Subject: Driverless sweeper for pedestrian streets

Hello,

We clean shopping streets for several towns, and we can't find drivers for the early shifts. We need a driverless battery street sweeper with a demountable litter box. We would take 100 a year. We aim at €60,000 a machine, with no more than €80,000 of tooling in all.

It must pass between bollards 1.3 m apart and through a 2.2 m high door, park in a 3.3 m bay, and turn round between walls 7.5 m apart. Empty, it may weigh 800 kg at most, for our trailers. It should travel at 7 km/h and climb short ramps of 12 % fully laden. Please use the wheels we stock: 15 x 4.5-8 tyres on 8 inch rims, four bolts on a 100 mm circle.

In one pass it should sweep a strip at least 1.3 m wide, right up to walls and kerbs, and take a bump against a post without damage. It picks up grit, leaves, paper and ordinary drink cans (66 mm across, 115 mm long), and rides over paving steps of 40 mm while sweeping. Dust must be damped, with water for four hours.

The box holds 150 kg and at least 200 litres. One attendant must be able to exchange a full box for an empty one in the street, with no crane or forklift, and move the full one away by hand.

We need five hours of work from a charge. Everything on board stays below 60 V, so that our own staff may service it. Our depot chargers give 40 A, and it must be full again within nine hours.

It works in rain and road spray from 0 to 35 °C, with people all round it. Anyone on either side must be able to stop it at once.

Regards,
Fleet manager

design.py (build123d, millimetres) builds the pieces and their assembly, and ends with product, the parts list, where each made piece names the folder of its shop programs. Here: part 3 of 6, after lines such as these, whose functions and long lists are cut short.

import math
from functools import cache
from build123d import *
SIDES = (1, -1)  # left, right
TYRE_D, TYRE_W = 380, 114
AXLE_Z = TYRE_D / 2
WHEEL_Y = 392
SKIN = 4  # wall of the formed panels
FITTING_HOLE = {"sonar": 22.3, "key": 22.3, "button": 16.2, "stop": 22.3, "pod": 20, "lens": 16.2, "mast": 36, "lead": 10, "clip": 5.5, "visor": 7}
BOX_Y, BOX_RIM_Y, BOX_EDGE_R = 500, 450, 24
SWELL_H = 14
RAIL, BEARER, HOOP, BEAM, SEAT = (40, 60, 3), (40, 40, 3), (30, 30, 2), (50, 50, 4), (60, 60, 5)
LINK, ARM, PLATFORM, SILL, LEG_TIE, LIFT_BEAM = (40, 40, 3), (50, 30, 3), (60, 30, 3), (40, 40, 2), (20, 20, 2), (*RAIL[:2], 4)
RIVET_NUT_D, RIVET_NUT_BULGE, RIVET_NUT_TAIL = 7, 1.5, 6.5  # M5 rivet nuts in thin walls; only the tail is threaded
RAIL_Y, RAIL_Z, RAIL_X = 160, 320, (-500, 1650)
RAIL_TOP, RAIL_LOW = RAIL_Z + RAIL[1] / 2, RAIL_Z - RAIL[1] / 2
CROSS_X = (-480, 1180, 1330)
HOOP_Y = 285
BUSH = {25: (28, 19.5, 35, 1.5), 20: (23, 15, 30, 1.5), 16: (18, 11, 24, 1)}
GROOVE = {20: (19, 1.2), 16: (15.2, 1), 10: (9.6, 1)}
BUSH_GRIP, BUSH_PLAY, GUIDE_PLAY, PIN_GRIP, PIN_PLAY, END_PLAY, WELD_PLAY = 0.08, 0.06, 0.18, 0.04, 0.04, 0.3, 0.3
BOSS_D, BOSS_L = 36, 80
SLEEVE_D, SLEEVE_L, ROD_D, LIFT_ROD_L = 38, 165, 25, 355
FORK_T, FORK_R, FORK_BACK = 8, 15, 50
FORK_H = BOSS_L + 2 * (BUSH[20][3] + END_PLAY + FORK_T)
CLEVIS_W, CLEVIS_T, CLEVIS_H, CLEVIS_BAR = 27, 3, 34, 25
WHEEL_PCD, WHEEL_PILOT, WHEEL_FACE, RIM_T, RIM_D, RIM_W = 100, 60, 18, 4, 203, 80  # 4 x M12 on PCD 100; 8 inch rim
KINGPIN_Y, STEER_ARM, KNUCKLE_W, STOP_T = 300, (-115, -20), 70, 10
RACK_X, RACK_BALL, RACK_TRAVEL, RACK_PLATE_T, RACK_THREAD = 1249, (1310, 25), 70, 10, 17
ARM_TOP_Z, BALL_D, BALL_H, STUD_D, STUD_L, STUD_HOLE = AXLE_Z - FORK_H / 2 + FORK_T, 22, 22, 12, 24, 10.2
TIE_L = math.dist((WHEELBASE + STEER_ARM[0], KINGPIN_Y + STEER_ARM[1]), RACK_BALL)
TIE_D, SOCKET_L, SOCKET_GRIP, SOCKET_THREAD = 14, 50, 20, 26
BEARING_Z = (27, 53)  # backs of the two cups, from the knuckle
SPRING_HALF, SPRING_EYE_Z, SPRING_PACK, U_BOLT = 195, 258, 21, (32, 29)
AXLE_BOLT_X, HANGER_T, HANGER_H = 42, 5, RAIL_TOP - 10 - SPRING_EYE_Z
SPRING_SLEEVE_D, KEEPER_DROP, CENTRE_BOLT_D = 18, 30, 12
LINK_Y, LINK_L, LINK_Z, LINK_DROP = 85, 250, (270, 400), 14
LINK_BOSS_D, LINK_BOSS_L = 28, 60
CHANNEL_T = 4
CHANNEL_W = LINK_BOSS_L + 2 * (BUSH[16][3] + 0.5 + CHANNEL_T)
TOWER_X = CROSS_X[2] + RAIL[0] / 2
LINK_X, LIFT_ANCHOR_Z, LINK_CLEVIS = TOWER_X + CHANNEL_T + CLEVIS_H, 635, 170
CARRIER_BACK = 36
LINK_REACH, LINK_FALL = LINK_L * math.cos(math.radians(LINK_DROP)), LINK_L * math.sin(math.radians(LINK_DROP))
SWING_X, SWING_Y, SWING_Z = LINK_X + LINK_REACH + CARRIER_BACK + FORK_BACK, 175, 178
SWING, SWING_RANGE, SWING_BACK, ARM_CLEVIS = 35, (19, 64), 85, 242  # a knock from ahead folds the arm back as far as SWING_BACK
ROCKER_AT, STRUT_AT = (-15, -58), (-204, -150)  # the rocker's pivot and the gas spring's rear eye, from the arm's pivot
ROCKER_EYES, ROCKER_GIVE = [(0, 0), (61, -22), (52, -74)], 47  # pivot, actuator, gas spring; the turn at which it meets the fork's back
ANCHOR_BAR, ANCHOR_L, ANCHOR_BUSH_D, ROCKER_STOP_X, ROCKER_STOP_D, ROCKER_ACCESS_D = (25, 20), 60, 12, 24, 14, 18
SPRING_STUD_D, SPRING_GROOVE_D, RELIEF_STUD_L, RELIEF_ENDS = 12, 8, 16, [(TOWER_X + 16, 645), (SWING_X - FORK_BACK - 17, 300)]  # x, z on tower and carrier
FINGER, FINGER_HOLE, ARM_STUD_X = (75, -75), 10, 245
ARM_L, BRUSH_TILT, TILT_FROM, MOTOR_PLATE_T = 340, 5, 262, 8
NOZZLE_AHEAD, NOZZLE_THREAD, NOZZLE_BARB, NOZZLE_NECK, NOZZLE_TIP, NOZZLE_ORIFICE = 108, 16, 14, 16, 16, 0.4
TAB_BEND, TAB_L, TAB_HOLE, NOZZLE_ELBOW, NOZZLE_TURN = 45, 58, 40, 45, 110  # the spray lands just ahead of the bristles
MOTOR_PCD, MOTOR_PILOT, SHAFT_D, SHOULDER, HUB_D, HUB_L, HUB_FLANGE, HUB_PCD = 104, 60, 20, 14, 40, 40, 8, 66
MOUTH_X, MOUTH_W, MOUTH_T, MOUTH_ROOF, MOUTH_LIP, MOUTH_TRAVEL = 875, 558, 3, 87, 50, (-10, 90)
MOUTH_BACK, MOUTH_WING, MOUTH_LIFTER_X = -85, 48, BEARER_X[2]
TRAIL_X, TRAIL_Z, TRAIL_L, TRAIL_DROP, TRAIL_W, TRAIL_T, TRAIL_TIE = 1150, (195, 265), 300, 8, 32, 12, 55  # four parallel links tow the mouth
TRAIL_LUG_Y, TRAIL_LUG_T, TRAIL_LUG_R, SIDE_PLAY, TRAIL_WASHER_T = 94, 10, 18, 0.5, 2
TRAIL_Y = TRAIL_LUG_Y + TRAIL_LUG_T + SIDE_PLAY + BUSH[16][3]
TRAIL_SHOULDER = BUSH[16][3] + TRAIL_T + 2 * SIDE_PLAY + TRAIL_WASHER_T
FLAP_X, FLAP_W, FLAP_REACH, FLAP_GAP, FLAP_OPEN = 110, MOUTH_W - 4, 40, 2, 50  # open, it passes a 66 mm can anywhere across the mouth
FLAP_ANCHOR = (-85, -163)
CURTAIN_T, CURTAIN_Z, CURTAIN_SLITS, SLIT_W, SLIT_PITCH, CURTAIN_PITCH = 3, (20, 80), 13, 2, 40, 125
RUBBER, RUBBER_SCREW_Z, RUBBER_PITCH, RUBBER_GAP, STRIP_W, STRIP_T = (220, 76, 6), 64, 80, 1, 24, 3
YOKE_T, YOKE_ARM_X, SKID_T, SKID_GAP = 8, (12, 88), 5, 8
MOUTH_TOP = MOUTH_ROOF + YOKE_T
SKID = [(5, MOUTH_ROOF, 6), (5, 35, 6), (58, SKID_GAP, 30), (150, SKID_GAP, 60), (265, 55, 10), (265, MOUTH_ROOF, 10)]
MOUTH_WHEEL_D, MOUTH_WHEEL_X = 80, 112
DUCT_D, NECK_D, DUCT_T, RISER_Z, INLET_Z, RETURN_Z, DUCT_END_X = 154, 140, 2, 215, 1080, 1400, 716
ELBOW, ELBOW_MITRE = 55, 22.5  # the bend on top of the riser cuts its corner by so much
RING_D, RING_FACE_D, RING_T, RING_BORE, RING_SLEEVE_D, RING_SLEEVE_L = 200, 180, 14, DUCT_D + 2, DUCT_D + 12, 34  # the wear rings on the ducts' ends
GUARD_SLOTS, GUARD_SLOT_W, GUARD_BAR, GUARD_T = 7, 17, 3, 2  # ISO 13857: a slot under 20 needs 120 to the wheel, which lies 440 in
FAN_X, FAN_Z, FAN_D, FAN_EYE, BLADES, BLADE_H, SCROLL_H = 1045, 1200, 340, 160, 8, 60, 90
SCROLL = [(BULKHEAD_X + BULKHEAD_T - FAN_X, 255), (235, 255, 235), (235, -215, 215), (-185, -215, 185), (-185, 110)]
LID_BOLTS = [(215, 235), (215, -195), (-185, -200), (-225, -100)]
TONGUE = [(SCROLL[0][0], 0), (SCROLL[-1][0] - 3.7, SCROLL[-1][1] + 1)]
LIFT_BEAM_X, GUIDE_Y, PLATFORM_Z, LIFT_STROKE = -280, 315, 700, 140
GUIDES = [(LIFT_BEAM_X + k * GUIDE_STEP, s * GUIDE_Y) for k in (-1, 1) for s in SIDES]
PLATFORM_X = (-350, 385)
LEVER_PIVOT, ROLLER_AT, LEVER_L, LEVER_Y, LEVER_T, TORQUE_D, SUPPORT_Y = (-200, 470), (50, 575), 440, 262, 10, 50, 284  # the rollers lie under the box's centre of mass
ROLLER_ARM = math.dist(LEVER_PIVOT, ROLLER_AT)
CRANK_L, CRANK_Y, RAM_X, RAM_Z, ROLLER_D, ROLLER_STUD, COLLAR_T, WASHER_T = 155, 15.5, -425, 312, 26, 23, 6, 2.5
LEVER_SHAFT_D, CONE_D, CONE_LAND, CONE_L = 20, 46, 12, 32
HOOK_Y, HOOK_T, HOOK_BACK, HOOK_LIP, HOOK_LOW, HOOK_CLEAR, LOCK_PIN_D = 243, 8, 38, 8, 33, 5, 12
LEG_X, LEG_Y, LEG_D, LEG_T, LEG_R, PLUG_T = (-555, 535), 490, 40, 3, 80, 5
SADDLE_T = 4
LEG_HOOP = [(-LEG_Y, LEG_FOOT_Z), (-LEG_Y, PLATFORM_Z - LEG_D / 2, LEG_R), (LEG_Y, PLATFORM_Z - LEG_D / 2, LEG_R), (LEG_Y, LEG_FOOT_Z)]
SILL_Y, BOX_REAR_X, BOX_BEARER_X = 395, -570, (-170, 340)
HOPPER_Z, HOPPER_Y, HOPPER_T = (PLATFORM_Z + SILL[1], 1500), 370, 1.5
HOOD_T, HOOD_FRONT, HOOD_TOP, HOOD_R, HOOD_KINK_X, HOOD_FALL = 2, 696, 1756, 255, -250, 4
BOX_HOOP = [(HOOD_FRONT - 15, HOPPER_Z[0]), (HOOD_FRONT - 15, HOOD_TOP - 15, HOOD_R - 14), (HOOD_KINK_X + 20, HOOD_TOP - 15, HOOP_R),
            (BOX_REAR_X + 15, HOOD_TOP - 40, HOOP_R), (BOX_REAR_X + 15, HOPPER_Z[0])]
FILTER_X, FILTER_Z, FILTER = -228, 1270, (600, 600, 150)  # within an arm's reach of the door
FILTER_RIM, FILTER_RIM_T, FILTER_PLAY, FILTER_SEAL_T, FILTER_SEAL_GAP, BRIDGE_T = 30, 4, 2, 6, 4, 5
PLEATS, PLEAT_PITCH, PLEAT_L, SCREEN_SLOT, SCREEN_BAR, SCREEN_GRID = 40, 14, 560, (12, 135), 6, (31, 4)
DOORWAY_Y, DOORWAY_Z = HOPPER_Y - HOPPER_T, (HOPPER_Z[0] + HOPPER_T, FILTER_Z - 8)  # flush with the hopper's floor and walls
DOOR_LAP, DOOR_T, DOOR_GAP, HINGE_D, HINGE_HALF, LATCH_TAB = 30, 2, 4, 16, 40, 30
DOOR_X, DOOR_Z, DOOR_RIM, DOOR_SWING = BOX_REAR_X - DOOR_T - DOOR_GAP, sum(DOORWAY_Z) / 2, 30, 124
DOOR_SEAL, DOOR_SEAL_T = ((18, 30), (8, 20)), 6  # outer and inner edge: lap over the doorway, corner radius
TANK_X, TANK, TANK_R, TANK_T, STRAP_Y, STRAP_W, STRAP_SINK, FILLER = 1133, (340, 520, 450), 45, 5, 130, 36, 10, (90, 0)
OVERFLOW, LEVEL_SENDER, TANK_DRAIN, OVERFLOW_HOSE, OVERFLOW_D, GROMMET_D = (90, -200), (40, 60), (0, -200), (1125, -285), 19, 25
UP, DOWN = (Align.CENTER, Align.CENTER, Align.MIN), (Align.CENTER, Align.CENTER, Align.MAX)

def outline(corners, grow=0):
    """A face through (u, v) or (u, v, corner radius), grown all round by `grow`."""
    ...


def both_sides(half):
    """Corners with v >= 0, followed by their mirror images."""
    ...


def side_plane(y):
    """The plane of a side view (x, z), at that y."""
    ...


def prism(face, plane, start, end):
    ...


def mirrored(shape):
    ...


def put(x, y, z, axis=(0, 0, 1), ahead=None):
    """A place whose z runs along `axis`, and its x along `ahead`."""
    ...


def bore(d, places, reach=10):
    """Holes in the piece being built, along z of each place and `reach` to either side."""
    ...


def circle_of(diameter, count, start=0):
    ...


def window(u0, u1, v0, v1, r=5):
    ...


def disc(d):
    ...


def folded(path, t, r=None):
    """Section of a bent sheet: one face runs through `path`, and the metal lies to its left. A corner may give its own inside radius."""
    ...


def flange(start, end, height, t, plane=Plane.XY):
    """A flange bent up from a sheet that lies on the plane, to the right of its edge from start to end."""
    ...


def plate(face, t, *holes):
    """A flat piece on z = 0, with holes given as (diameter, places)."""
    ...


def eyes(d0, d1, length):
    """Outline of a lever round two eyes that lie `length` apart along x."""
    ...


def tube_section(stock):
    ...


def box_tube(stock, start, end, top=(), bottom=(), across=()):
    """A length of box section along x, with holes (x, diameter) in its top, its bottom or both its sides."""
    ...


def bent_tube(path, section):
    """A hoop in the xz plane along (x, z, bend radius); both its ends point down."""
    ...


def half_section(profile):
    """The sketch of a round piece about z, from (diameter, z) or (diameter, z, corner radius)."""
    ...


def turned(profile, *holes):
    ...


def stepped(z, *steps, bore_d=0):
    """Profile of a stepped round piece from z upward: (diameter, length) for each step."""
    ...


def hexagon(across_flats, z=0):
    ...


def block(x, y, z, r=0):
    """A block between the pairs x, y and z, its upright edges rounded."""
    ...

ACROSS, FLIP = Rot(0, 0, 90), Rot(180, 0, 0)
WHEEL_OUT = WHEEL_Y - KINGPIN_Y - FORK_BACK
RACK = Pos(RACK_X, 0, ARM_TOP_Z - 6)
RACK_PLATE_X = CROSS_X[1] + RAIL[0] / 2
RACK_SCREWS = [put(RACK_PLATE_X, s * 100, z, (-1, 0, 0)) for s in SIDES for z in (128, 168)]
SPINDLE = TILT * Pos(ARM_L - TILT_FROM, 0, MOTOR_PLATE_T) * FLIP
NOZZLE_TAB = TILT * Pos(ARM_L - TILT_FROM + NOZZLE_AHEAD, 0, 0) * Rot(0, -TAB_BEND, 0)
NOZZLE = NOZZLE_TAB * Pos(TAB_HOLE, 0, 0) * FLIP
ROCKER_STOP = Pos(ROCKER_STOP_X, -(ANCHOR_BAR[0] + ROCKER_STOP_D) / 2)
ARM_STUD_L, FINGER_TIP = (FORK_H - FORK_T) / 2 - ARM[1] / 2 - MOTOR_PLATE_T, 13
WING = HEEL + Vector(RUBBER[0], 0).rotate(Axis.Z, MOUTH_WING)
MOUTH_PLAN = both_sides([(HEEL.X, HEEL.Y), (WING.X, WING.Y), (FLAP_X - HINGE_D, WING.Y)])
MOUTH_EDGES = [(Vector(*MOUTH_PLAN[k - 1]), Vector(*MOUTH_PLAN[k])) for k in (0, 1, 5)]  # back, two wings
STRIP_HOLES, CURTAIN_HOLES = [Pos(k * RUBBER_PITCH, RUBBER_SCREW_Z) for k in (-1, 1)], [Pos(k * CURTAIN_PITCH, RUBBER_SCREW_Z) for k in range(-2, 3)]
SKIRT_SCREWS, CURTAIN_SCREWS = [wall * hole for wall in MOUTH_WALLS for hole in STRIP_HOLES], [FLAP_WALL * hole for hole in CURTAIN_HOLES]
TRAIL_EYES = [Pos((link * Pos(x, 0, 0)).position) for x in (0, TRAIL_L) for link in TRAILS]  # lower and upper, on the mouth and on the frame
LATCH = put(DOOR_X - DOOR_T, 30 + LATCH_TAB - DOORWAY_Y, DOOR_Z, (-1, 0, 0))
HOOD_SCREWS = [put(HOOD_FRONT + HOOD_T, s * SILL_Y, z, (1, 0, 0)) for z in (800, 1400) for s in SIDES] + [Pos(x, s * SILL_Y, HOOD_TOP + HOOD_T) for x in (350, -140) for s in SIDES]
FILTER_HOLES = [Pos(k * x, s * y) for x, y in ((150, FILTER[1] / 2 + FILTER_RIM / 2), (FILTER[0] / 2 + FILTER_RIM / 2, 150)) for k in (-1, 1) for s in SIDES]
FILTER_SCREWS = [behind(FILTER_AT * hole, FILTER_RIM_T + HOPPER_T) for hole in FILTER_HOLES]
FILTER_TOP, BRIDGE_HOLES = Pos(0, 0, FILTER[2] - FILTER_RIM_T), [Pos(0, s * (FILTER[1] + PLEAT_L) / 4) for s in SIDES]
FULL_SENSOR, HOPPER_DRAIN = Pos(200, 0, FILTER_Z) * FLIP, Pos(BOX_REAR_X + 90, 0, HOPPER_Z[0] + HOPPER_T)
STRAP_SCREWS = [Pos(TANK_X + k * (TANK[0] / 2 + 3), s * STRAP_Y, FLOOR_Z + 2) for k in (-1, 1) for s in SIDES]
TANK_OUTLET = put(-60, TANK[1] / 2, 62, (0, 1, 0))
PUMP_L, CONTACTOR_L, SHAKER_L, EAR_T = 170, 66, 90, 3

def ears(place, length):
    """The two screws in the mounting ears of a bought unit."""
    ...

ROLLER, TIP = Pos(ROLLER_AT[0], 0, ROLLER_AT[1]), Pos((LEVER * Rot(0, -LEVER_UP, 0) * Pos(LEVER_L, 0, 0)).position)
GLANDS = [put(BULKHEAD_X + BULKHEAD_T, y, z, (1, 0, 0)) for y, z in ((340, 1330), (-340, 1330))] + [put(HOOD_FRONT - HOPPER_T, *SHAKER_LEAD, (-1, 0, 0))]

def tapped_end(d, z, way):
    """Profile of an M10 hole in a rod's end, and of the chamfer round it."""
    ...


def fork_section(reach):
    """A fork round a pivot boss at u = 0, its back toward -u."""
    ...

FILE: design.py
@cache
def make_wheel_hub():
    face = WHEEL_OUT + WHEEL_FACE
    outside = [(48, 3), (62, 3), (64, 4), (64, face - 14), (128, face - 14), (128, face), (WHEEL_PILOT - 0.1, face), (WHEEL_PILOT - 0.1, 71), (WHEEL_PILOT - 2.1, 72), (48, 72)]
    seat = 46.96  # 47 R7 for the cups of the 32005 bearings
    inside = [(seat, 71.5), (seat, BEARING_Z[1]), (41, BEARING_Z[1]), (41, BEARING_Z[0]), (seat, BEARING_Z[0]), (seat, 3.5)]
    return turned(outside + inside, (12, circle_of(WHEEL_PCD, 4, 45)))


@cache
def make_tie_rod():
    start, end = SOCKET_L - SOCKET_GRIP, TIE_L - SOCKET_L + SOCKET_GRIP
    return turned([(0, start), (TIE_D, start), (TIE_D, end), (0, end)])  # M14 x 1.5 at both ends


@cache
def make_axle_plate():
    return plate(window(-46, 46, -43, 43, 14), 8, (11, [Pos(k * U_BOLT[0], s * U_BOLT[1]) for k in (-1, 1) for s in SIDES]))


# ======== Brush gear
def channel_section(depth):
    y = CHANNEL_W / 2
    return folded([(depth, y), (0, y), (0, -y), (depth, -y)], CHANNEL_T)


@cache
def make_link_tower():
    low, top = LINK_Z[0] - 30, LIFT_ANCHOR_Z + 22
    with BuildPart() as post:
        extrude(Pos(0, 0, low) * channel_section(62), amount=top - low)
        add(prism(outline([(70, LINK_Z[1] + 20), (24, top - 50), (24, top + 1), (70, top + 1)]), Plane.XZ, -50, 50), mode=Mode.SUBTRACT)
        bore(16, [put(LINK_X - TOWER_X, 0, z, (0, 1, 0)) for z in LINK_Z], CHANNEL_W)
    return post.part


@cache
def make_lift_link():
    return box_tube(LINK, -22, LINK_L + 22, across=[(x, LINK_BOSS_D) for x in (0, LINK_L)])


@cache
def make_carrier():
    low, top = SWING_Z - 28, LINK_Z[1] - LINK_FALL + 26
    with BuildPart() as carrier:
        extrude(Pos(0, 0, low) * channel_section(CARRIER_BACK + 22), amount=top - low)
        bore(16, [put(CARRIER_BACK, 0, z - LINK_FALL, (0, 1, 0)) for z in LINK_Z], CHANNEL_W)
    return carrier.part


def make_swing_fork_left():
    """Its upper cheek has a finger for the arm's spring, and its back runs on outboard to carry the stop."""
    inboard, (x, y) = LINK_Y - CHANNEL_W / 2 - SWING_Y, FINGER
    root, eye = [(-60, inboard), (5, inboard, 10)], [(26, -20, 24), (26, 30, 24), (-20, 30, 8), (-20, 70, 6), (-60, 70)]
    finger = [(x + FINGER_TIP, y - FINGER_TIP, FINGER_TIP), (x + FINGER_TIP, y + FINGER_TIP - 2, FINGER_TIP), (26, y + 25, 12)]
    with BuildPart() as fork:
        extrude(outline(root + finger + eye[1:]), amount=FORK_H)
        extrude(outline(root + [(5, -50, 30)] + eye), amount=-FORK_H)
        extrude(Plane.XZ * fork_section(100), amount=150, both=True, mode=Mode.INTERSECT)
        bore(20, [Pos()], FORK_H)
        bore(FINGER_HOLE, [Pos(x, y, FORK_H / 2)])
        bore(ROCKER_ACCESS_D, [Pos(*ROCKER_AT, -FORK_H / 2)])  # the rocker's pin goes in here
    return fork.part


def make_swing_fork_right():
    return mirrored(make_swing_fork_left())


@cache
def make_swing_stop():
    """Takes the side of the arm when it is folded right back."""
    near, far = (Vector(reach, ARM[0] / 2).rotate(Axis.Z, SWING_BACK) for reach in (36, 66))
    return plate(outline([(FORK_T - FORK_BACK, near.Y), (near.X, near.Y, 2), (far.X, far.Y, 2), (FORK_T - FORK_BACK, far.Y)]), STOP_T)


@cache
def make_swing_anchor():
    """Welded to the fork's back. The rocker turns in its bush, and the rocker's stop lies against its side."""
    foot, (w, h) = FORK_T - FORK_BACK - ROCKER_AT[0], ANCHOR_BAR
    with BuildPart() as anchor:
        with BuildSketch(Plane.YZ.offset(foot)):
            Rectangle(w, h)
        extrude(amount=ANCHOR_L)
        bore(ANCHOR_BUSH_D, [Pos()], h)
    return anchor.part


@cache
def make_rocker_plate():
    """Two are welded to the ends of the stop, and then reamed in line."""
    face = outline([(*eye, 0) for eye in ROCKER_EYES], CLEVIS_BAR / 2)
    return plate(face, CLEVIS_T, (10, [Pos(*eye) for eye in ROCKER_EYES]), (ROCKER_STOP_D + WELD_PLAY, [ROCKER_STOP]))


@cache
def make_rocker_stop():
    return turned(stepped(-CLEVIS_W / 2, (ROCKER_STOP_D, CLEVIS_W)))


@cache
def make_strut_lug():
    """Two reach back from the carrier's inner cheek to the gas spring's rear eye."""
    r, cheek, front = CLEVIS_BAR / 2, LINK_Y - CHANNEL_W / 2 - SWING_Y - STRUT_AT[1], -FORK_BACK - 3 * CHANNEL_T - STRUT_AT[0]
    return plate(outline([(-r, -r, 12), (front - 60, -r, 40), (front, r, 4), (front, cheek), (front - 44, cheek), (front - 60, r, 15), (-r, r, 12)]), CLEVIS_T, (10, [Pos()]))


def spring_stud(reach):
    """Welded on by its foot; a spring's eye lies in its groove."""
    return turned(stepped(0, (SPRING_STUD_D + 2, 8), (SPRING_STUD_D, reach - 11), (SPRING_GROOVE_D, 6), (SPRING_STUD_D, 3)))


@cache
def make_relief_stud():
    return spring_stud(RELIEF_STUD_L)


@cache
def make_arm_stud():
    return spring_stud(ARM_STUD_L)


@cache
def make_brush_arm():
    holes = [(0, BOSS_D)]
    return box_tube(ARM, -28, TILT_FROM - 6, top=holes, bottom=holes)


@cache
def make_motor_plate():
    """Tilts the brush. The tab at its front points the nozzle at the road."""
    corner, tip = ((NOZZLE_TAB * Pos(x, 0, 0)).position for x in (0, TAB_L))
    plan = outline(both_sides([(-150, 22), (-66, 22, 8), (-48, 50, 10), (48, 50, 10), (66, 18, 8), (NOZZLE_AHEAD + TAB_L, 18)]))
    with BuildPart() as bracket:
        extrude(Plane.XZ * folded([(TILT_FROM - 56, ARM[1] / 2), (TILT_FROM, ARM[1] / 2), (corner.X, corner.Z), (tip.X, tip.Z)], MOTOR_PLATE_T, 12), amount=60, both=True)
        extrude(SPINDLE * plan, amount=100, both=True, mode=Mode.INTERSECT)
        bore(MOTOR_PILOT + 0.5, [SPINDLE])
        bore(6.6, [SPINDLE * p for p in circle_of(MOTOR_PCD, 4, 45)])
        bore(12, [NOZZLE])  # M12
    return bracket.part


# ======== Suction
def hinge_notches(outer, inner):
    """Room for the flap's hinges, with that much play round the outer and the inner half of each. A half without play is welded in."""
    middle = FLAP_W / 2 - HINGE_HALF
    halves = [(HINGE_D / 2 + outer, middle - outer, MOUTH_W), (HINGE_D / 2 + inner, middle - HINGE_HALF - FLAP_GAP, middle + inner)]
    add([block((FLAP_X - r, FLAP_X + r), (s * start, s * end), (MOUTH_ROOF - 2 * MOUTH_T, MOUTH_TOP)) for r, start, end in halves for s in SIDES], mode=Mode.SUBTRACT)


def make_mouth():
    """A hood that is open across its whole front, under the flap. Its steel ends well above the road, and rubber closes its back and its wings.
    With the flap down the gaps come to 0.015 m2, through which the fan draws 0.4 m3/s at 27 m/s."""
    top, inset = Plane((0, 0, MOUTH_ROOF), x_dir=(1, 0, 0), z_dir=(0, 0, -1)), 2 * MOUTH_T
    with BuildPart() as mouth:
        with BuildSketch(top):
            add([outline(MOUTH_PLAN, -inset), window(WING.X + 12, FLAP_X - FLAP_GAP / 2, -MOUTH_W / 2, MOUTH_W / 2, 0)])
        extrude(amount=MOUTH_T)
        for end, start in MOUTH_EDGES:
            way = (end - start).normalized()
            ends = [point + Vector(0, 0, inset).cross(way) for point in (start + way * 9, end - way * 9)]
            add(flange(*[(p.X, p.Y) for p in ends], MOUTH_ROOF - MOUTH_LIP, MOUTH_T, top))
        hinge_notches(0, FLAP_GAP)
        bore(NECK_D - 2 * DUCT_T, [Pos(0, 0, MOUTH_ROOF)])
        bore(5.5, SKIRT_SCREWS)
    return mouth.part


def make_mouth_yoke():
    """Takes the neck, the links' lugs, and the clevises of the lifter and of the flap's actuator. Its two arms are welded onto the skids."""
    (rear, front), tip = YOKE_ARM_X, MOUTH_W / 2 + 2 * SKID_T
    tail, side, (x, y) = MOUTH_LIFTER_X - MOUTH_X - 20, TRAIL_LUG_Y + 2 * TRAIL_LUG_T, FLAP_ANCHOR
    arms = both_sides([(rear, side, 20), (rear, tip, 4), (front, tip, 4)])
    face = outline([(tail, 22, 10), (-66, side, 20), *arms, (x + 35, -side, 15), (x + 20, y - 20, 10), (x - 20, y - 20, 10), (tail, -22, 10)])
    return plate(face, YOKE_T, (NECK_D - 2 * DUCT_T, [Pos()]))


def trail_holes():
    """M12, tapped in line with the opposite plate's after welding."""
    return 12, [Pos(0, z - TRAIL_Z[0]) for z in TRAIL_Z]


@cache
def make_mouth_lug():
    r, foot, top = TRAIL_LUG_R, MOUTH_TOP - TRAIL_EYES[0].position.Z, TRAIL_Z[1] - TRAIL_Z[0] + TRAIL_LUG_R
    return plate(outline([(-2 * r, foot), (2 * r, foot), (r, top, 14), (-r, top, 14)]), TRAIL_LUG_T, trail_holes())


@cache
def make_mouth_hanger():
    """Notched round the cross member ahead of the mouth."""
    r, x, z = TRAIL_LUG_R, CROSS_X[1] - RAIL[0] / 2 - TRAIL_X, RAIL_LOW - TRAIL_Z[0]
    return plate(outline([(-r, -r, 14), (r, -r, 14), (x + RAIL[0] - 6, z), (x, z), (x, z + RAIL[1] - 6), (-r, z + RAIL[1] - 6, 14)]), TRAIL_LUG_T, trail_holes())


@cache
def make_mouth_link():
    return plate(eyes(TRAIL_W, TRAIL_W, TRAIL_L), TRAIL_T, (BUSH[16][0], [Pos(), Pos(TRAIL_L, 0)]))


def make_link_tie():
    """Welds the lower links into one frame, so that a step under one skid lifts the whole mouth and doesn't cant the bushes."""
    return box_tube(HOOP, -TRAIL_Y, TRAIL_Y)


def make_mouth_flap():
    """Opens for cans and bottles that the cameras see ahead; it is shut before the mouth is raised."""
    x = FLAP_X + FLAP_REACH
    with BuildPart() as flap:
        extrude(Plane.XZ * folded([(x, MOUTH_LIP), (x, MOUTH_ROOF), (FLAP_X + FLAP_GAP / 2, MOUTH_ROOF)], MOUTH_T), amount=FLAP_W / 2, both=True)
        hinge_notches(FLAP_GAP, 0)
        bore(5.5, CURTAIN_SCREWS)
    return flap.part

def make_flap_curtain():
    """Grit, leaves and paper pass under it, and thicker litter bends its fingers back. Its slots set its gap."""
    low, high = CURTAIN_Z
    with BuildPart() as curtain:
        with BuildSketch():
            add(window(-FLAP_W / 2, FLAP_W / 2, low, high, 3))
            with Locations((0, low)), GridLocations(SLIT_PITCH, 0, CURTAIN_SLITS, 1):
                SlotOverall(2 * (MOUTH_LIP - low), SLIT_W, rotation=90, mode=Mode.SUBTRACT)
            with Locations(CURTAIN_HOLES):
                SlotCenterToCenter(10, 6, rotation=90, mode=Mode.SUBTRACT)
        extrude(amount=CURTAIN_T)
    return curtain.part


def clamp_strip(length, holes):
    return plate(window(9 - length / 2, length / 2 - 9, RUBBER_SCREW_Z - STRIP_W / 2, RUBBER_SCREW_Z + STRIP_W / 2, 3), STRIP_T, (5.5, holes))


def make_flap_strip():
    return clamp_strip(FLAP_W, CURTAIN_HOLES)


@cache
def make_mouth_skid():
    """Its ramp leads the mouth."""
    return plate(outline(SKID), SKID_T, (STUD_HOLE, [Pos(MOUTH_WHEEL_X, MOUTH_WHEEL_D / 2)]))


@cache
def make_mouth_skirt():
    """Its slots set its gap, and let it down as it wears."""
    length, height, t = RUBBER
    with BuildPart() as skirt:
        with BuildSketch():
            add(window(-length / 2, length / 2, 0, height, 3))
            with Locations([Pos(0, -4) * hole for hole in STRIP_HOLES]):
                SlotCenterToCenter(14, 6, rotation=90, mode=Mode.SUBTRACT)
        extrude(amount=t)
    return skirt.part


@cache
def make_skirt_strip():
    return clamp_strip(RUBBER[0], STRIP_HOLES)


def duct(d, length, mitre=45, foot=0):
    """A tube that hangs from z = 0. The mitres of its top and its foot shorten its side toward -x."""
    with BuildPart() as tube:
        with BuildSketch(Plane.XY.offset(-length - d)):
            Circle(d / 2)
            Circle(d / 2 - DUCT_T, mode=Mode.SUBTRACT)
        extrude(amount=length + 2 * d)
        split(bisect_by=Plane((0, 0, 0), z_dir=Vector(0, 0, -1).rotate(Axis.Y, -mitre)))
        split(bisect_by=Plane((0, 0, -length), z_dir=Vector(0, 0, 1).rotate(Axis.Y, foot)))
    return tube.part


def make_mouth_neck():
    return duct(NECK_D, 190, 0)


def make_riser():
    return duct(DUCT_D, INLET_Z - ELBOW - RISER_Z, ELBOW_MITRE)


def make_duct_elbow():
    return duct(DUCT_D, math.hypot(ELBOW, ELBOW), ELBOW_MITRE, ELBOW_MITRE)


def make_inlet_duct():
    return duct(DUCT_D, MOUTH_X - ELBOW - DUCT_END_X, ELBOW_MITRE)


def make_return_duct():
    return duct(DUCT_D, FAN_X - DUCT_END_X)


def make_fan_inlet():
    return duct(DUCT_D, RETURN_Z - FAN_Z - SCROLL_H - 5)


def make_mouth_bridge():
    return plate(window(-86, 98, -170, 170, 8), 6, (DUCT_D + WELD_PLAY, [Pos()]))


@cache
def make_port_ring():
    """Slides on a duct's end, and the bellows presses it on the box. It is stiff and wider than the port, whose edge passes over it as the box rises."""
    end = RING_T + RING_SLEEVE_L
    return turned([(RING_BORE + 4, 0), (RING_FACE_D, 0), (RING_D, RING_T - 6), (RING_D, RING_T), (RING_SLEEVE_D, RING_T), (RING_SLEEVE_D, end - 1), (RING_SLEEVE_D - 2, end),
                   (RING_BORE + 2, end), (RING_BORE, end - 1), (RING_BORE, 1)])


def make_fan_guard():
    """Welded into the mouth of the return duct, which stands open when the box is off."""
    r = DUCT_D / 2 - DUCT_T - WELD_PLAY / 2
    with BuildPart() as guard:
        Cylinder(r, GUARD_T, align=UP)
        with BuildSketch():
            with GridLocations(GUARD_SLOT_W + GUARD_BAR, 0, GUARD_SLOTS, 1):
                Rectangle(GUARD_SLOT_W, DUCT_D)
            Circle(r - GUARD_BAR - 1, mode=Mode.INTERSECT)
        extrude(amount=GUARD_T, mode=Mode.SUBTRACT)
    return guard.part


def fan_outline(inset):
    y = HOOP_Y - HOOP[0] / 2 - inset
    return outline(both_sides([(SCROLL[0][0], y), (275 - 5 * inset, y, 10)]))


def make_fan_shelf():
    return plate(fan_outline(0), 3, (MOTOR_PILOT + 0.5, [Pos()]), (6.6, circle_of(MOTOR_PCD, 4, 45)), (RIVET_NUT_D, [Pos(*p) for p in LID_BOLTS]))


def make_fan_lid():
    return plate(fan_outline(6), 2, (DUCT_D - 2 * DUCT_T, [Pos()]), (5.5, [Pos(*p) for p in LID_BOLTS]))


def make_fan_scroll():
    return plate(folded(SCROLL, 2), SCROLL_H)


def make_scroll_tongue():
    """Flares the fan's outlet to the full width of the exhaust slots."""
    return plate(window(0, round(math.dist(*TONGUE), 1), 0, SCROLL_H, 0), 2)


def make_fan_disc(spare=0):
    """Its centre is bored after welding; `spare` is what the laser leaves for that. Wheel and hub are then bolted together, balanced to G6.3 and never parted."""
    return plate(disc(FAN_D), 3, (HUB_D - spare, [Pos()]), (6.6, circle_of(HUB_PCD, 4, 45)))  # the balancing holes in its rim are left out


def make_fan_shroud():
    return plate(disc(FAN_D), 3, (FAN_EYE, [Pos()]))


@cache
def make_fan_vane():
    return plate(window(45, 148, 0, BLADE_H, 0), 3)


# ======== Box lift
@cache
def make_lever_support():
    x, z = LIFT_BEAM_X + RAIL[0] / 2 - LEVER_PIVOT[0], RAIL_TOP + RAIL[1] - LEVER_PIVOT[1]
    return plate(outline([(x - 34, z), (x, z), (x, z - 52), (x + 14, z - 52, 6), (30, -15, 30), (22, 28, 22), (x - 34, 10, 20)]), FORK_T, (LEVER_SHAFT_D + WELD_PLAY, [Pos()]))


def make_lever_shaft():
    return turned(tapped_end(LEVER_SHAFT_D, -SUPPORT_Y - FORK_T, 1) + tapped_end(LEVER_SHAFT_D, SUPPORT_Y + FORK_T, -1)[::-1])


@cache
def make_lift_lever():
    """Carries the platform on its roller; the pin in its tip (M10) locks the box."""
    return plate(eyes(80, 38, LEVER_L), LEVER_T, (TORQUE_D + WELD_PLAY, [Pos()]), (STUD_HOLE, [Pos(ROLLER_ARM, 0)]), (10, [Pos(LEVER_L, 0)]))


@cache
def make_lift_crank():
    return plate(eyes(84, 40, CRANK_L), FORK_T, (TORQUE_D + WELD_PLAY, [Pos()]), (16, [Pos(CRANK_L, 0)]))


@cache
def make_ram_lug():
    x = CROSS_X[0] + RAIL[0] / 2 - RAM_X
    return plate(outline(both_sides([(x, 21), (20, 18, 14)])), FORK_T, (16, [Pos()]))


@cache
def make_platform_rail():
    """The cone's hole lies at its front end, where nothing bends it; the hole under that takes the cone's tip and lets grit out."""
    rods, cone = [x for x, _ in GUIDES[::2]], BOX_BEARER_X[1]
    return box_tube(PLATFORM, *PLATFORM_X, top=[(x, 12) for x in rods] + [(cone, CONE_D + 2)], bottom=[(x, ROD_D + 2) for x in (*rods, cone)])


def make_platform_tie():
    half = GUIDE_Y - PLATFORM[0] / 2
    return box_tube(PLATFORM, -half, half, top=[(0, 27)], bottom=[(0, 12.5)])  # for the seat sensor


@cache
def make_rod_collar():
    """Reamed after the platform is welded, in the jig that reams the guide sleeves."""
    return plate(disc(ROD_D + 17), COLLAR_T, (ROD_D, [Pos()]))


@cache
def make_roller_track():
    travel = ROLLER_ARM + LEVER_PIVOT[0] - ROLLER_AT[0]
    with BuildPart() as track:
        with BuildSketch():
            add(window(-34, 56, -28, PLATFORM_Z - 6 - ROLLER_AT[1], 10))
            with Locations((round(travel / 2), 0)):
                SlotCenterToCenter(round(travel) + 4, ROLLER_D + 0.5, mode=Mode.SUBTRACT)
        extrude(amount=FORK_T)
    return track.part


@cache
def make_locating_cone():
    """Two hang under the box's front bearer, and find their holes in the platform from 22 to any side."""
    return turned([(0, -3), (9.8, -3), (9.8, 0), (CONE_D, 0), (CONE_D, CONE_LAND), (4, CONE_L), (0, CONE_L)])


@cache
def make_lock_hook():
    """Hangs from the box's front bearer. As the levers lift the box their pins run up into its throat at 45 degrees, HOOK_CLEAR off it all the way,
    and then keep the box from leaving the lands of its cones."""
    x, z, r = BOX_BEARER_X[1] - BEARER[0] / 2 - TIP.position.X, PLATFORM_Z + 5 - TIP.position.Z, LOCK_PIN_D / 2 + HOOK_CLEAR
    throat = r * math.sqrt(2)
    return plate(outline([(x, z), (x, z + 30), (-HOOK_BACK, z + 30, 25), (-HOOK_BACK, -HOOK_LOW, 15), (HOOK_LIP, -HOOK_LOW, 4), (HOOK_LIP, -throat - HOOK_LIP, 10),
                          (-throat, 0, r), (z - throat, z, 15)]), HOOK_T)


# ======== Box
@cache
def make_leg_hoop():
    return bent_tube(LEG_HOOP, Face(Wire.make_circle(LEG_D / 2), [Wire.make_circle(LEG_D / 2 - LEG_T)]))


@cache
def make_leg_plug():
    """Takes a castor's M12 stem."""
    spigot = LEG_D - 2 * LEG_T - 0.4
    return turned([(12, 0), (LEG_D, 0), (LEG_D, PLUG_T), (spigot, PLUG_T), (spigot, 21), (spigot - 2, 22), (12, 22)])


@cache
def make_leg_saddle():
    """One on each side of a sill, welded half round the leg hoop: they keep the legs from folding."""
    r = LEG_D / 2
    return plate(outline([(-r - 10, 0), (-r - 10, r, 4), (-14, r), (-14, r + 32, 4), (110, r + 32, 6), (110, r + 4, 6), (r + 12, 0)]) - disc(LEG_D), SADDLE_T)


def make_leg_tie():
    half = LEG_Y - LEG_D / 2
    return box_tube(LEG_TIE, -half, half)


@cache
def make_sill():
    return box_tube(SILL, BOX_REAR_X, HOOD_FRONT)


@cache
def make_box_bearer():
    half = SILL_Y - SILL[0] / 2
    return box_tube(BEARER, -half, half, bottom=[(s * GUIDE_Y, 10) for s in SIDES])


@cache
def make_box_hoop():
    with BuildPart() as hoop:
        add(bent_tube(BOX_HOOP, tube_section(HOOP)))
        bore(RIVET_NUT_D, [Pos(0, -SILL_Y, 0) * screw for screw in HOOD_SCREWS[::2]])
    return hoop.part


def hopper_ports():
    bore(DUCT_D - 2 * DUCT_T, [put(HOOD_FRONT, 0, z, (1, 0, 0)) for z in (INLET_Z, RETURN_Z)])
    bore(16.2, GLANDS[2:])


def make_hopper_trough():
    low, high = HOPPER_Z
    with BuildPart() as trough:
        extrude(Plane.YZ.offset(BOX_REAR_X) * folded([(-HOPPER_Y, high), (-HOPPER_Y, low), (HOPPER_Y, low), (HOPPER_Y, high)], HOPPER_T), amount=HOOD_FRONT - HOPPER_T - BOX_REAR_X)
        fillet(trough.edges().filter_by(Axis.Y).group_by(Axis.Z)[-1].group_by(Axis.X)[-1], 2)  # clears the lid's bend
        bore(40.3, [HOPPER_DRAIN])
    return trough.part


def make_hopper_top():
    top = HOPPER_Z[1] + HOPPER_T
    with BuildPart() as lid:
        extrude(Plane.XZ * folded([(HOOD_FRONT, HOPPER_Z[0]), (HOOD_FRONT, top), (BOX_REAR_X, top)], HOPPER_T), amount=HOPPER_Y + 3, both=True)
        hopper_ports()
    return lid.part


@cache
def make_hopper_rib():
    """Keeps the walls from being drawn in by the fan."""
    half = (HOPPER_Z[1] - HOPPER_Z[0]) / 2
    return box_tube(LEG_TIE, -half, half)


def filter_outline(grow, r=5):
    return window(-FILTER[0] / 2 - grow, FILTER[0] / 2 + grow, -FILTER[1] / 2 - grow, FILTER[1] / 2 + grow, r)


def make_filter_shelf():
    y = HOPPER_Y - HOPPER_T
    with BuildPart() as shelf:
        extrude(Pos(0, 0, FILTER_Z) * (window(BOX_REAR_X, HOOD_FRONT - HOPPER_T, -y, y, 0) - Pos(FILTER_X, 0) * filter_outline(FILTER_PLAY)), amount=2)
        bore(RIVET_NUT_D, FILTER_SCREWS, 20)
        bore(FITTING_HOLE["sonar"], [FULL_SENSOR])
    return shelf.part


def make_filter_seal():
    return plate(filter_outline(FILTER_RIM) - filter_outline(FILTER_PLAY), FILTER_SEAL_T, (8, FILTER_HOLES))


def make_filter_screen():
    """Keeps leaves, bags and flying stones off the pleats."""
    w, length = SCREEN_SLOT
    with BuildPart() as screen:
        with BuildSketch():
            add(filter_outline(FILTER_RIM))
            with GridLocations(w + SCREEN_BAR, length + SCREEN_BAR, *SCREEN_GRID):
                SlotOverall(length, w, rotation=90, mode=Mode.SUBTRACT)
        extrude(amount=HOPPER_T)
        bore(5.5, FILTER_HOLES)
    return screen.part


def make_shaker_bridge():
    """Screwed to the filter's frame; it lies on the pleats and shakes them."""
    half = FILTER[1] / 2
    return plate(window(-25, 25, -half, half), BRIDGE_T, (5.5, BRIDGE_HOLES), (5, ears(Pos(), SHAKER_L)))


def make_deflector():
    z = INLET_Z + DUCT_D / 2 + 10
    with BuildPart() as deflector:
        extrude(Plane.XZ * folded([(400, z - 90), (490, z), (HOOD_FRONT - HOPPER_T, z)], 2), amount=130, both=True)
    return deflector.part


@cache
def make_side_bracket():
    y = BOX_Y + SWELL_H - SKIN
    with BuildPart() as stay:
        extrude(folded([(45, y), (0, y), (0, HOPPER_Y), (45, HOPPER_Y)], HOPPER_T), amount=70, both=True)
    return stay.part


def doorway(lap, r):
    return window(-DOORWAY_Y - lap, DOORWAY_Y + lap, DOORWAY_Z[0] - lap, DOORWAY_Z[1] + lap, r)


def make_rear_wall():
    tab = window(-DOORWAY_Y - 20, LATCH_TAB - DOORWAY_Y, DOOR_Z - 40, DOOR_Z + 40, 10)  # for the latch
    return plate(window(2 - BOX_RIM_Y, BOX_RIM_Y - 2, PLATFORM_Z + 2, HOOD_TOP - 24) - (doorway(0, HOPPER_T) - tab), DOOR_T)


def make_door_seal():
    return plate(doorway(*DOOR_SEAL[0]) - doorway(*DOOR_SEAL[1]), DOOR_SEAL_T)


def make_door():
    y, z = DOORWAY_Y + DOOR_LAP - 2 * DOOR_T, DOOR_Z - DOORWAY_Z[0] + DOOR_LAP - 2 * DOOR_T
    face = Plane(put(DOOR_X, 0, DOOR_Z, (-1, 0, 0)))
    with BuildPart() as door:
        extrude(face * window(-y, y, -z, z, 0), amount=DOOR_T)
        for k in (-1, 1):
            add([flange((k * y, k * (2 - z)), (k * y, k * (z - 2)), DOOR_RIM, DOOR_T, face), flange((k * (y - 2), k * z), (k * (2 - y), k * z), DOOR_RIM, DOOR_T, face)])
        bore(22.3, [LATCH])
    return door.part


# ======== Water tank
def tank_body(grow):
    """Two grooves take the straps and stiffen the walls."""
    length, width, height = TANK
    girth = [(-length / 2, 0, TANK_R), (length / 2, 0, TANK_R), (length / 2, height, TANK_R), (-length / 2, height, TANK_R)]
    ease = grow * math.tan(math.atan(STRAP_SINK / 20) / 2)
    bed = STRAP_W / 2 - ease
    half = [(STRAP_Y - bed - 20, 0), (STRAP_Y - bed, STRAP_SINK), (STRAP_Y + bed, STRAP_SINK), (STRAP_Y + bed + 20, 0), (width / 2 + grow, 0)]
    with BuildPart() as body:
        loft([side_plane(y) * outline(girth, grow - sink) for y, sink in [(-y, sink) for y, sink in half[::-1]] + half], ruled=True)
        ends = body.faces().sort_by(Axis.Y)
        fillet(ends[0].edges() + ends[-1].edges(), 25 + grow)
        bore(2 * (60 - grow), [Pos(0, s * (width / 2 + 48), 0) for s in SIDES], 2 * height)  # a flute in each end
    return body.part


def make_water_tank():
    outer, inner = tank_body(0), tank_body(-TANK_T)
    with BuildPart() as tank:
        add(outer)
        add(inner, mode=Mode.SUBTRACT)
        bore(50, [Pos(*FILLER, TANK[2])])
        bore(20, [TANK_OUTLET, Pos(*OVERFLOW, TANK[2]), Pos(*LEVEL_SENDER, TANK[2]), Pos(*TANK_DRAIN)])
    return tank.part


@cache
def make_tank_strap():
    x, top = TANK[0] / 2 - STRAP_SINK, TANK[2] - STRAP_SINK
    with BuildPart() as strap:
        extrude(Plane.XZ * folded([(-x - 20, 0), (-x, 0), (-x, top, TANK_R - STRAP_SINK), (x, top, TANK_R - STRAP_SINK), (x, 0), (x + 20, 0)], 2), amount=STRAP_W / 2, both=True)
        bore(5.5, [Pos(screw.position.X - TANK_X, 0, 0) for screw in STRAP_SCREWS[::2]], 3)
    return strap.part


# ======== Standard parts
CAP_HEAD = {3: (5.5, 2.5), 4: (7, 3), 5: (8.5, 4), 6: (10, 5), 8: (13, 6), 10: (16, 8)}  # ISO 4762: head, key
CIRCLIP = {10: (3.3, 1.8, 1.5, 3, 2.4), 16: (3.7, 2.2, 1.7, 3.4, 3.3), 20: (4, 2.6, 2, 4, 3.6)}  # DIN 471: lug height, back, plier hole, lug width, gap
LOCK_NUT = {4: (4, 7, 3.2, 1.8), 5: (5, 8, 4.7, 1.5), 10: (10, 16, 8.4, 3), 12: (12, 18, 10.8, 3.6)}  # ISO 7040: thread, flats, height, collar


def shank(d, length):
    return [(0, -length), (d - 1, -length), (d, 0.5 - length), (d, 0)]


@cache
def make_cap_screw(d, length):
    head, key = CAP_HEAD[d]
    with BuildPart() as screw:
        revolve(half_section(shank(d, length) + [(head, 0), (head, 0.9 * d), (0.9 * head, d), (0, d)]), Axis.Z)
        extrude(hexagon(key, d), amount=-0.55 * d, mode=Mode.SUBTRACT)
    return screw.part


@cache
def make_button_screw(length):
    with BuildPart() as screw:
        revolve(half_section(shank(5, length) + [(9.5, 0), (9.5, 0.4), (7.6, 1.8), (4, 2.75), (0, 2.75)]), Axis.Z)
        extrude(hexagon(3, 2.75), amount=-1.7, mode=Mode.SUBTRACT)
    return screw.part


@cache
def make_tapping_screw():
    return turned([(0, -13), (0.6, -13), (2.9, -10.7), (2.9, 0), (5.5, 0), (5.5, 1.4), (3.6, 2.4), (0, 2.4)])


@cache
def make_hex_bolt(d, length):
    flats, head = {10: (16, 6.4), 12: (18, 7.5)}[d]
    with BuildPart() as bolt:
        revolve(half_section(shank(d, length) + [(0, 0)]), Axis.Z)
        extrude(hexagon(flats), amount=head)
    return bolt.part


@cache
def make_nut(d, flats, height, collar=0):
    with BuildPart() as nut:
        extrude(hexagon(flats), amount=height)
        Cylinder(0.45 * flats, height + collar, align=UP)
        bore(d, [Pos()], 30)
    return nut.part


@cache
def make_ring(inside, outside, t):
    return turned(stepped(0, (outside, t), bore_d=inside))


@cache
def make_bush(d, play=BUSH_PLAY):
    outside, length, collar, t = BUSH[d]
    return turned([(d + play, -length), (outside - 1, -length), (outside + BUSH_GRIP, 1 - length), (outside + BUSH_GRIP, 0), (collar, 0), (collar, t), (d + play, t)])


@cache
def make_circlip(d):
    (groove, t), (lug, back, hole, wide, gap) = GROOVE[d], CIRCLIP[d]
    inner, aside = groove / 2, (gap + wide) / 2
    with BuildPart() as ring:
        with BuildSketch():
            with Locations((0, 0.2 * back)):
                Circle(inner + 0.8 * back)
            with Locations((-aside, -0.6 * inner), (aside, -0.6 * inner)):
                Rectangle(wide, inner + lug, align=(Align.CENTER, Align.MAX))
            Circle(inner + lug, mode=Mode.INTERSECT)
            Circle(inner, mode=Mode.SUBTRACT)
            Rectangle(gap, d, align=(Align.CENTER, Align.MAX), mode=Mode.SUBTRACT)
            with Locations([(k * aside, -math.sqrt((inner + lug - hole) ** 2 - aside**2)) for k in (-1, 1)]):
                Circle(hole / 2, mode=Mode.SUBTRACT)
        extrude(amount=-t)
    return ring.part


@cache
def make_key():
    with BuildPart() as key:
        with BuildSketch(Plane.YZ.offset(SHAFT_D / 2 - 3.5)), Locations((0, SHOULDER + HUB_L / 2)):
            SlotOverall(28, 6, rotation=90)
        extrude(amount=6)
    return key.part


@cache
def make_bearing_cup():
    return turned([(37.5, 0), (46, 0), (47, 0.5), (47, 11.5), (44.1, 11.5)])


@cache
def make_bearing_cone():
    return turned([(25, 0), (32, 0), (37.9, 1), (43.9, 11.5), (35, 13.5), (35, 15), (26.2, 15), (25, 14.4)])


@cache
def make_hub_seal():
    return turned([(35, 1), (39, 0), (47, 0), (47, 7), (44, 7), (44, 2), (39, 2), (37, 6), (35, 5)])


@cache
def make_grease_cap():
    """Squeezed into the hub; the hub cap stands too near for it to come out."""
    return turned([(42, 0), (46, 0), (47.6, 1), (47.6, 6), (52, 6), (52, 8), (47, 8), (47, 35, 5), (0, 35), (0, 32.5), (42, 32.5, 2.5)])


@cache
def make_rivet_nut(wall):
    return turned(stepped(-wall - RIVET_NUT_BULGE - RIVET_NUT_TAIL, (RIVET_NUT_D, RIVET_NUT_TAIL), (9, RIVET_NUT_BULGE), (RIVET_NUT_D, wall), bore_d=5))


@cache
def make_gland():
    with BuildPart() as gland:
        revolve(half_section([(0, -9), (16, -9), (16, 9), (19, 9), (19, 22, 4), (0, 22)]), Axis.Z)
        extrude(hexagon(20), amount=4)
        bore(6.1, [Pos()], 25)
    return gland.part


@cache
def make_u_bolt():
    y, top = U_BOLT[1], SPRING_PACK + 5
    return bent_tube([(-y, -74), (-y, top, 8), (y, top, 8), (y, -74)], disc(10))


@cache
def make_ball_stud():
    with BuildPart() as stud:
        revolve(half_section(shank(STUD_D, STUD_L) + [(22, 0), (22, 5), (15, 8), (13, BALL_H), (0, BALL_H)]), Axis.Z)
        with Locations((0, 0, BALL_H)):
            Sphere(BALL_D / 2)
    return stud.part


@cache
def make_ball_socket():
    """With its dust boot, which reaches down to the stud's collar."""
    with BuildPart() as socket:
        revolve(half_section([(0, 15), (32, 15, 9), (32, -6), (27, -7), (30, -11, 3), (23, 5.5 - BALL_H), (17, 8.5 - BALL_H), (17, 0), (0, 0)]), Axis.Z)
        with Locations((12, 0, 0)):
            Cylinder(10.5, SOCKET_L - 12, rotation=(0, 90, 0), align=UP)
        Sphere(BALL_D / 2 + 0.05, mode=Mode.SUBTRACT)
        bore(TIE_D, [put(SOCKET_L, 0, 0, (1, 0, 0))], SOCKET_THREAD)
    return socket.part


@cache
def make_tension_spring(sizes, length, twist):
    """Two eyes `length` apart along z, the near one turned by `twist`; the coils between them are drawn as a tube"""
    wire, outside = sizes
    r = (outside - wire) / 2
    with BuildPart() as spring:
        revolve(half_section([(outside - 2 * wire, r), (outside, r), (outside, length - r), (outside - 2 * wire, length - r)]), Axis.Z)
        for end in (Rot(0, 0, twist), Pos(0, 0, length) * FLIP):
            with Locations(end):
                Torus(r, wire / 2, rotation=(90, 0, 0))
            with Locations(end * Pos(0, 0, r)):
                Box(1.2 * wire, 2 * r, wire, align=UP)
    return spring.part


@cache
def make_wing_screw():
    with BuildPart() as screw:
        revolve(half_section(shank(5, 20) + [(10, 0), (8, 6), (0, 6)]), Axis.Z)
        extrude(Plane.XZ * outline([(x, z, r) for z, x, r in both_sides([(1, 4, 0), (9, 12.5, 2), (13, 9, 2), (5, 2, 0)])]), amount=1, both=True)
    return screw.part


@cache
def make_track_roller():
    return turned(shank(10, ROLLER_STUD) + [(17, 0), (17, 1), (ROLLER_D, 1), (ROLLER_D, 13), (0, 13)])


@cache
def make_shoulder_screw():
    return turned(shank(10, 16) + stepped(0, (LOCK_PIN_D, 30), (18, 9))[1:])


@cache
def make_link_screw():
    with BuildPart() as screw:
        revolve(half_section(shank(12, 18) + stepped(0, (16 - PIN_PLAY, TRAIL_SHOULDER), (24, 11))[1:]), Axis.Z)
        extrude(hexagon(8, TRAIL_SHOULDER + 11), amount=-6, mode=Mode.SUBTRACT)
    return screw.part


# ======== Bought units
@cache
def make_tyre():
    half = [(RIM_D - 1.5, RIM_W / 2), (RIM_D + 28, RIM_W / 2), (280, TYRE_W / 2, 30), (340, TYRE_W / 2, 30), (TYRE_D, TYRE_W / 2 - 14, 14),
            (TYRE_D, 26), (TYRE_D - 10, 25), (TYRE_D - 10, 21), (TYRE_D, 20)]
    with BuildPart() as tyre:
        revolve(half_section(both_sides(half)), Axis.Z)
        for s in SIDES:  # shoulder blocks
            with Locations([Pos(0, 0, s * (TYRE_W / 2 - 8)) * p for p in circle_of(TYRE_D, 30, 6 + 1.5 * s)]):
                Box(16, 6, 32, mode=Mode.SUBTRACT)
    return tyre.part


@cache
def make_rim():
    bed, well, lip, z = RIM_D, RIM_D - 2 * RIM_T, RIM_D + 26, RIM_W / 2
    profile = [(WHEEL_PILOT, WHEEL_FACE), (well, WHEEL_FACE), (well, -z - 3, 3), (lip, -z - 3), (lip, -z), (bed, -z), (bed, z), (lip, z), (lip, z + 3), (well, z + 3, 3),
               (well, WHEEL_FACE + RIM_T), (WHEEL_PILOT, WHEEL_FACE + RIM_T)]
    return turned(profile, (13, circle_of(WHEEL_PCD, 4, 45)))


def half_shaft_profile(play):
    return stepped(-320, (30 + play, 270 - play / 2), (46 + play, 16 + play), (30 + play, 38 - play / 2))


def make_transaxle():
    """Axle tubes, gear case, motor and brake; z runs along the axle, to the left."""
    room = turned(half_shaft_profile(0.1))
    with BuildPart() as axle:
        revolve(half_section(both_sides([(0, 385), (72, 385), (72, 325), (56, 315), (56, 110), (110, 55)])), Axis.Z)
        extrude(eyes(160, 150, 150), amount=55, both=True)
        with Locations((150, 0, 0)):
            add(turned(stepped(55, (144, 12), (132, 165), (144, 10), (120, 48))))
        for s in SIDES:  # pads
            add(block((-56, 56), (AXLE_Z + SEAT[1] - RAIL_LOW, AXLE_Z + SEAT[1] - RAIL_LOW + 10), (s * RAIL_Y - 28, s * RAIL_Y + 28)))
            add(block((-24, 24), (-32, 0), (s * RAIL_Y - 28, s * RAIL_Y + 28)))
        bore(11, [put(k * AXLE_BOLT_X, -35, s * RAIL_Y, (0, 1, 0)) for k in (-1, 1) for s in SIDES], 6)
        add([turn * Pos(0, 0, WHEEL_Y) * room for turn in (Rot(), FLIP)], mode=Mode.SUBTRACT)
    return axle.part


@cache
def make_half_shaft():
    flange_end = stepped(WHEEL_FACE - 14, (128, 14), (WHEEL_PILOT - 0.1, 12))
    return turned(half_shaft_profile(0)[:-1] + flange_end[1:], (12, circle_of(WHEEL_PCD, 4, 45)))


@cache
def make_leaf_spring():
    """A bushed eye in front, a flat tail behind, and a centre bolt through the leaves."""
    leaf, eye = SPRING_PACK / 3, SPRING_EYE_Z - AXLE_Z - BEAM[1] / 2
    tail = eye - SPRING_SLEEVE_D / 2
    with BuildPart() as spring:
        with BuildSketch(Plane.XZ):
            for k, reach in enumerate((105, 150, SPRING_HALF - 15)):
                rise = (reach - 50) * (tail - SPRING_PACK) / (SPRING_HALF - 65)
                add(outline([(v, z) for z, v in both_sides([(k * leaf, 50), (k * leaf + rise, reach), (SPRING_PACK + rise, reach), (SPRING_PACK, 50)])]))
            add([window(-SPRING_HALF - 30, 15 - SPRING_HALF, tail - leaf, tail, 0), window(SPRING_HALF - 15, SPRING_HALF, tail - leaf, tail, 0)])
            with Locations((SPRING_HALF, eye)):
                Circle(17.5)
                Circle(SPRING_SLEEVE_D / 2 + 0.05, mode=Mode.SUBTRACT)
        extrude(amount=RAIL[0] / 2, both=True)
        with Locations([(k * SPRING_HALF, s * RAIL[0] / 2, eye) for k in (-1, 1) for s in SIDES]):
            Box(120, 1, 120, mode=Mode.SUBTRACT)  # its ends are ground to move free between the hangers
        revolve(half_section(stepped(-6, (CENTRE_BOLT_D, 6), (8, SPRING_PACK + 10))), Axis.Z)
        extrude(hexagon(13, SPRING_PACK), amount=6.5)
    return spring.part


def make_rack_housing():
    back = RACK_PLATE_X + RACK_PLATE_T - RACK_X
    with BuildPart() as housing:
        Cylinder(24, 340, rotation=(90, 0, 0))
        add([block((back, -14), (s * 100 - 14, s * 100 + 14), (-26, 38)) for s in SIDES])
        with Locations((3, 40, 0)):
            add(turned(stepped(16, (44, 40), (80, 55), (72, 125), (50, 20))))  # pinion, worm gear, motor, angle sensor
        Cylinder(12.05, 2 * (85 + RACK_TRAVEL + 1), rotation=(90, 0, 0), mode=Mode.SUBTRACT)
        add(block((0, 40), (-41 - RACK_TRAVEL, 41 + RACK_TRAVEL), (-6.1, 6.1)), mode=Mode.SUBTRACT)
        bore(8, [RACK.inverse() * screw for screw in RACK_SCREWS], RACK_PLATE_T + RACK_THREAD)
    return housing.part


def make_rack():
    with BuildPart() as rack:
        Cylinder(12, 170, rotation=(90, 0, 0))
        add(block((0, RACK_BALL[0] - RACK_X + 14), (-40, 40), (6 - FORK_T, 6)))
        bore(STUD_D + 0.2, [Pos(RACK_BALL[0] - RACK_X, s * RACK_BALL[1]) for s in SIDES])
    return rack.part


@cache
def make_actuator_housing(sizes):
    """The rear pin lies along y at the origin, the rod leaves along z and the motor lies at -x."""
    closed, pin, eye, rod, tube, motor, gear, can = sizes
    low = eye + 2
    with BuildPart() as housing:
        with BuildSketch(Plane.XY.offset(low)), Locations((-motor / 2, 0)):
            SlotCenterToCenter(motor, motor + 6)
        extrude(amount=gear)
        fillet(housing.edges().filter_by(Plane.XY), 2.5)
        extrude(Plane.XZ * outline([(-eye / 2, low), (-eye / 2, -eye / 2, eye / 2.2), (eye / 2, -eye / 2, eye / 2.2), (eye / 2, low)]), amount=eye / 2, both=True)
        revolve(half_section(stepped(low + gear, (tube, closed - 2 * low - gear - 12), (tube + 2, 12))), Axis.Z)
        with Locations((-motor, 0, low + gear)):
            Cylinder(motor / 2 - 1, can, align=UP)
        bore(pin + 0.1, [put(0, 0, 0, (0, 1, 0))], eye)
        bore(rod + 0.2, [Pos(0, 0, closed)], closed - low - 9)
    return housing.part


@cache
def make_actuator_rod(sizes):
    closed, pin, eye, rod, *_ = sizes
    with BuildPart() as ram:
        Cylinder(rod / 2, closed - eye - 12, align=DOWN)
        extrude(Plane.XZ * window(-eye / 2 - 1, eye / 2 + 1, -eye / 2 - 1, eye / 2 + 1, eye / 2.2), amount=eye / 2 + 0.1, both=True)
        bore(pin + 0.1, [put(0, 0, 0, (0, 1, 0))], eye)
    return ram.part


def rotor_profile(play):
    return stepped(-70 - play / 2, (44 + play, 50 + play), (25 + play, 20 + SHOULDER - play / 2))


def flanged_motor(body):
    """A motor case behind a 90 mm square flange, whose face lies on z = 0."""
    with BuildPart() as case:
        revolve(half_section(body), Axis.Z)
        add(block((-45, 45), (-45, 45), (-16, 0), 8))
        Cylinder(MOTOR_PILOT / 2, 3, align=UP)
        bore(6, circle_of(MOTOR_PCD, 4, 45), 15)
        revolve(half_section(rotor_profile(0.1)), Axis.Z, mode=Mode.SUBTRACT)
    return case.part
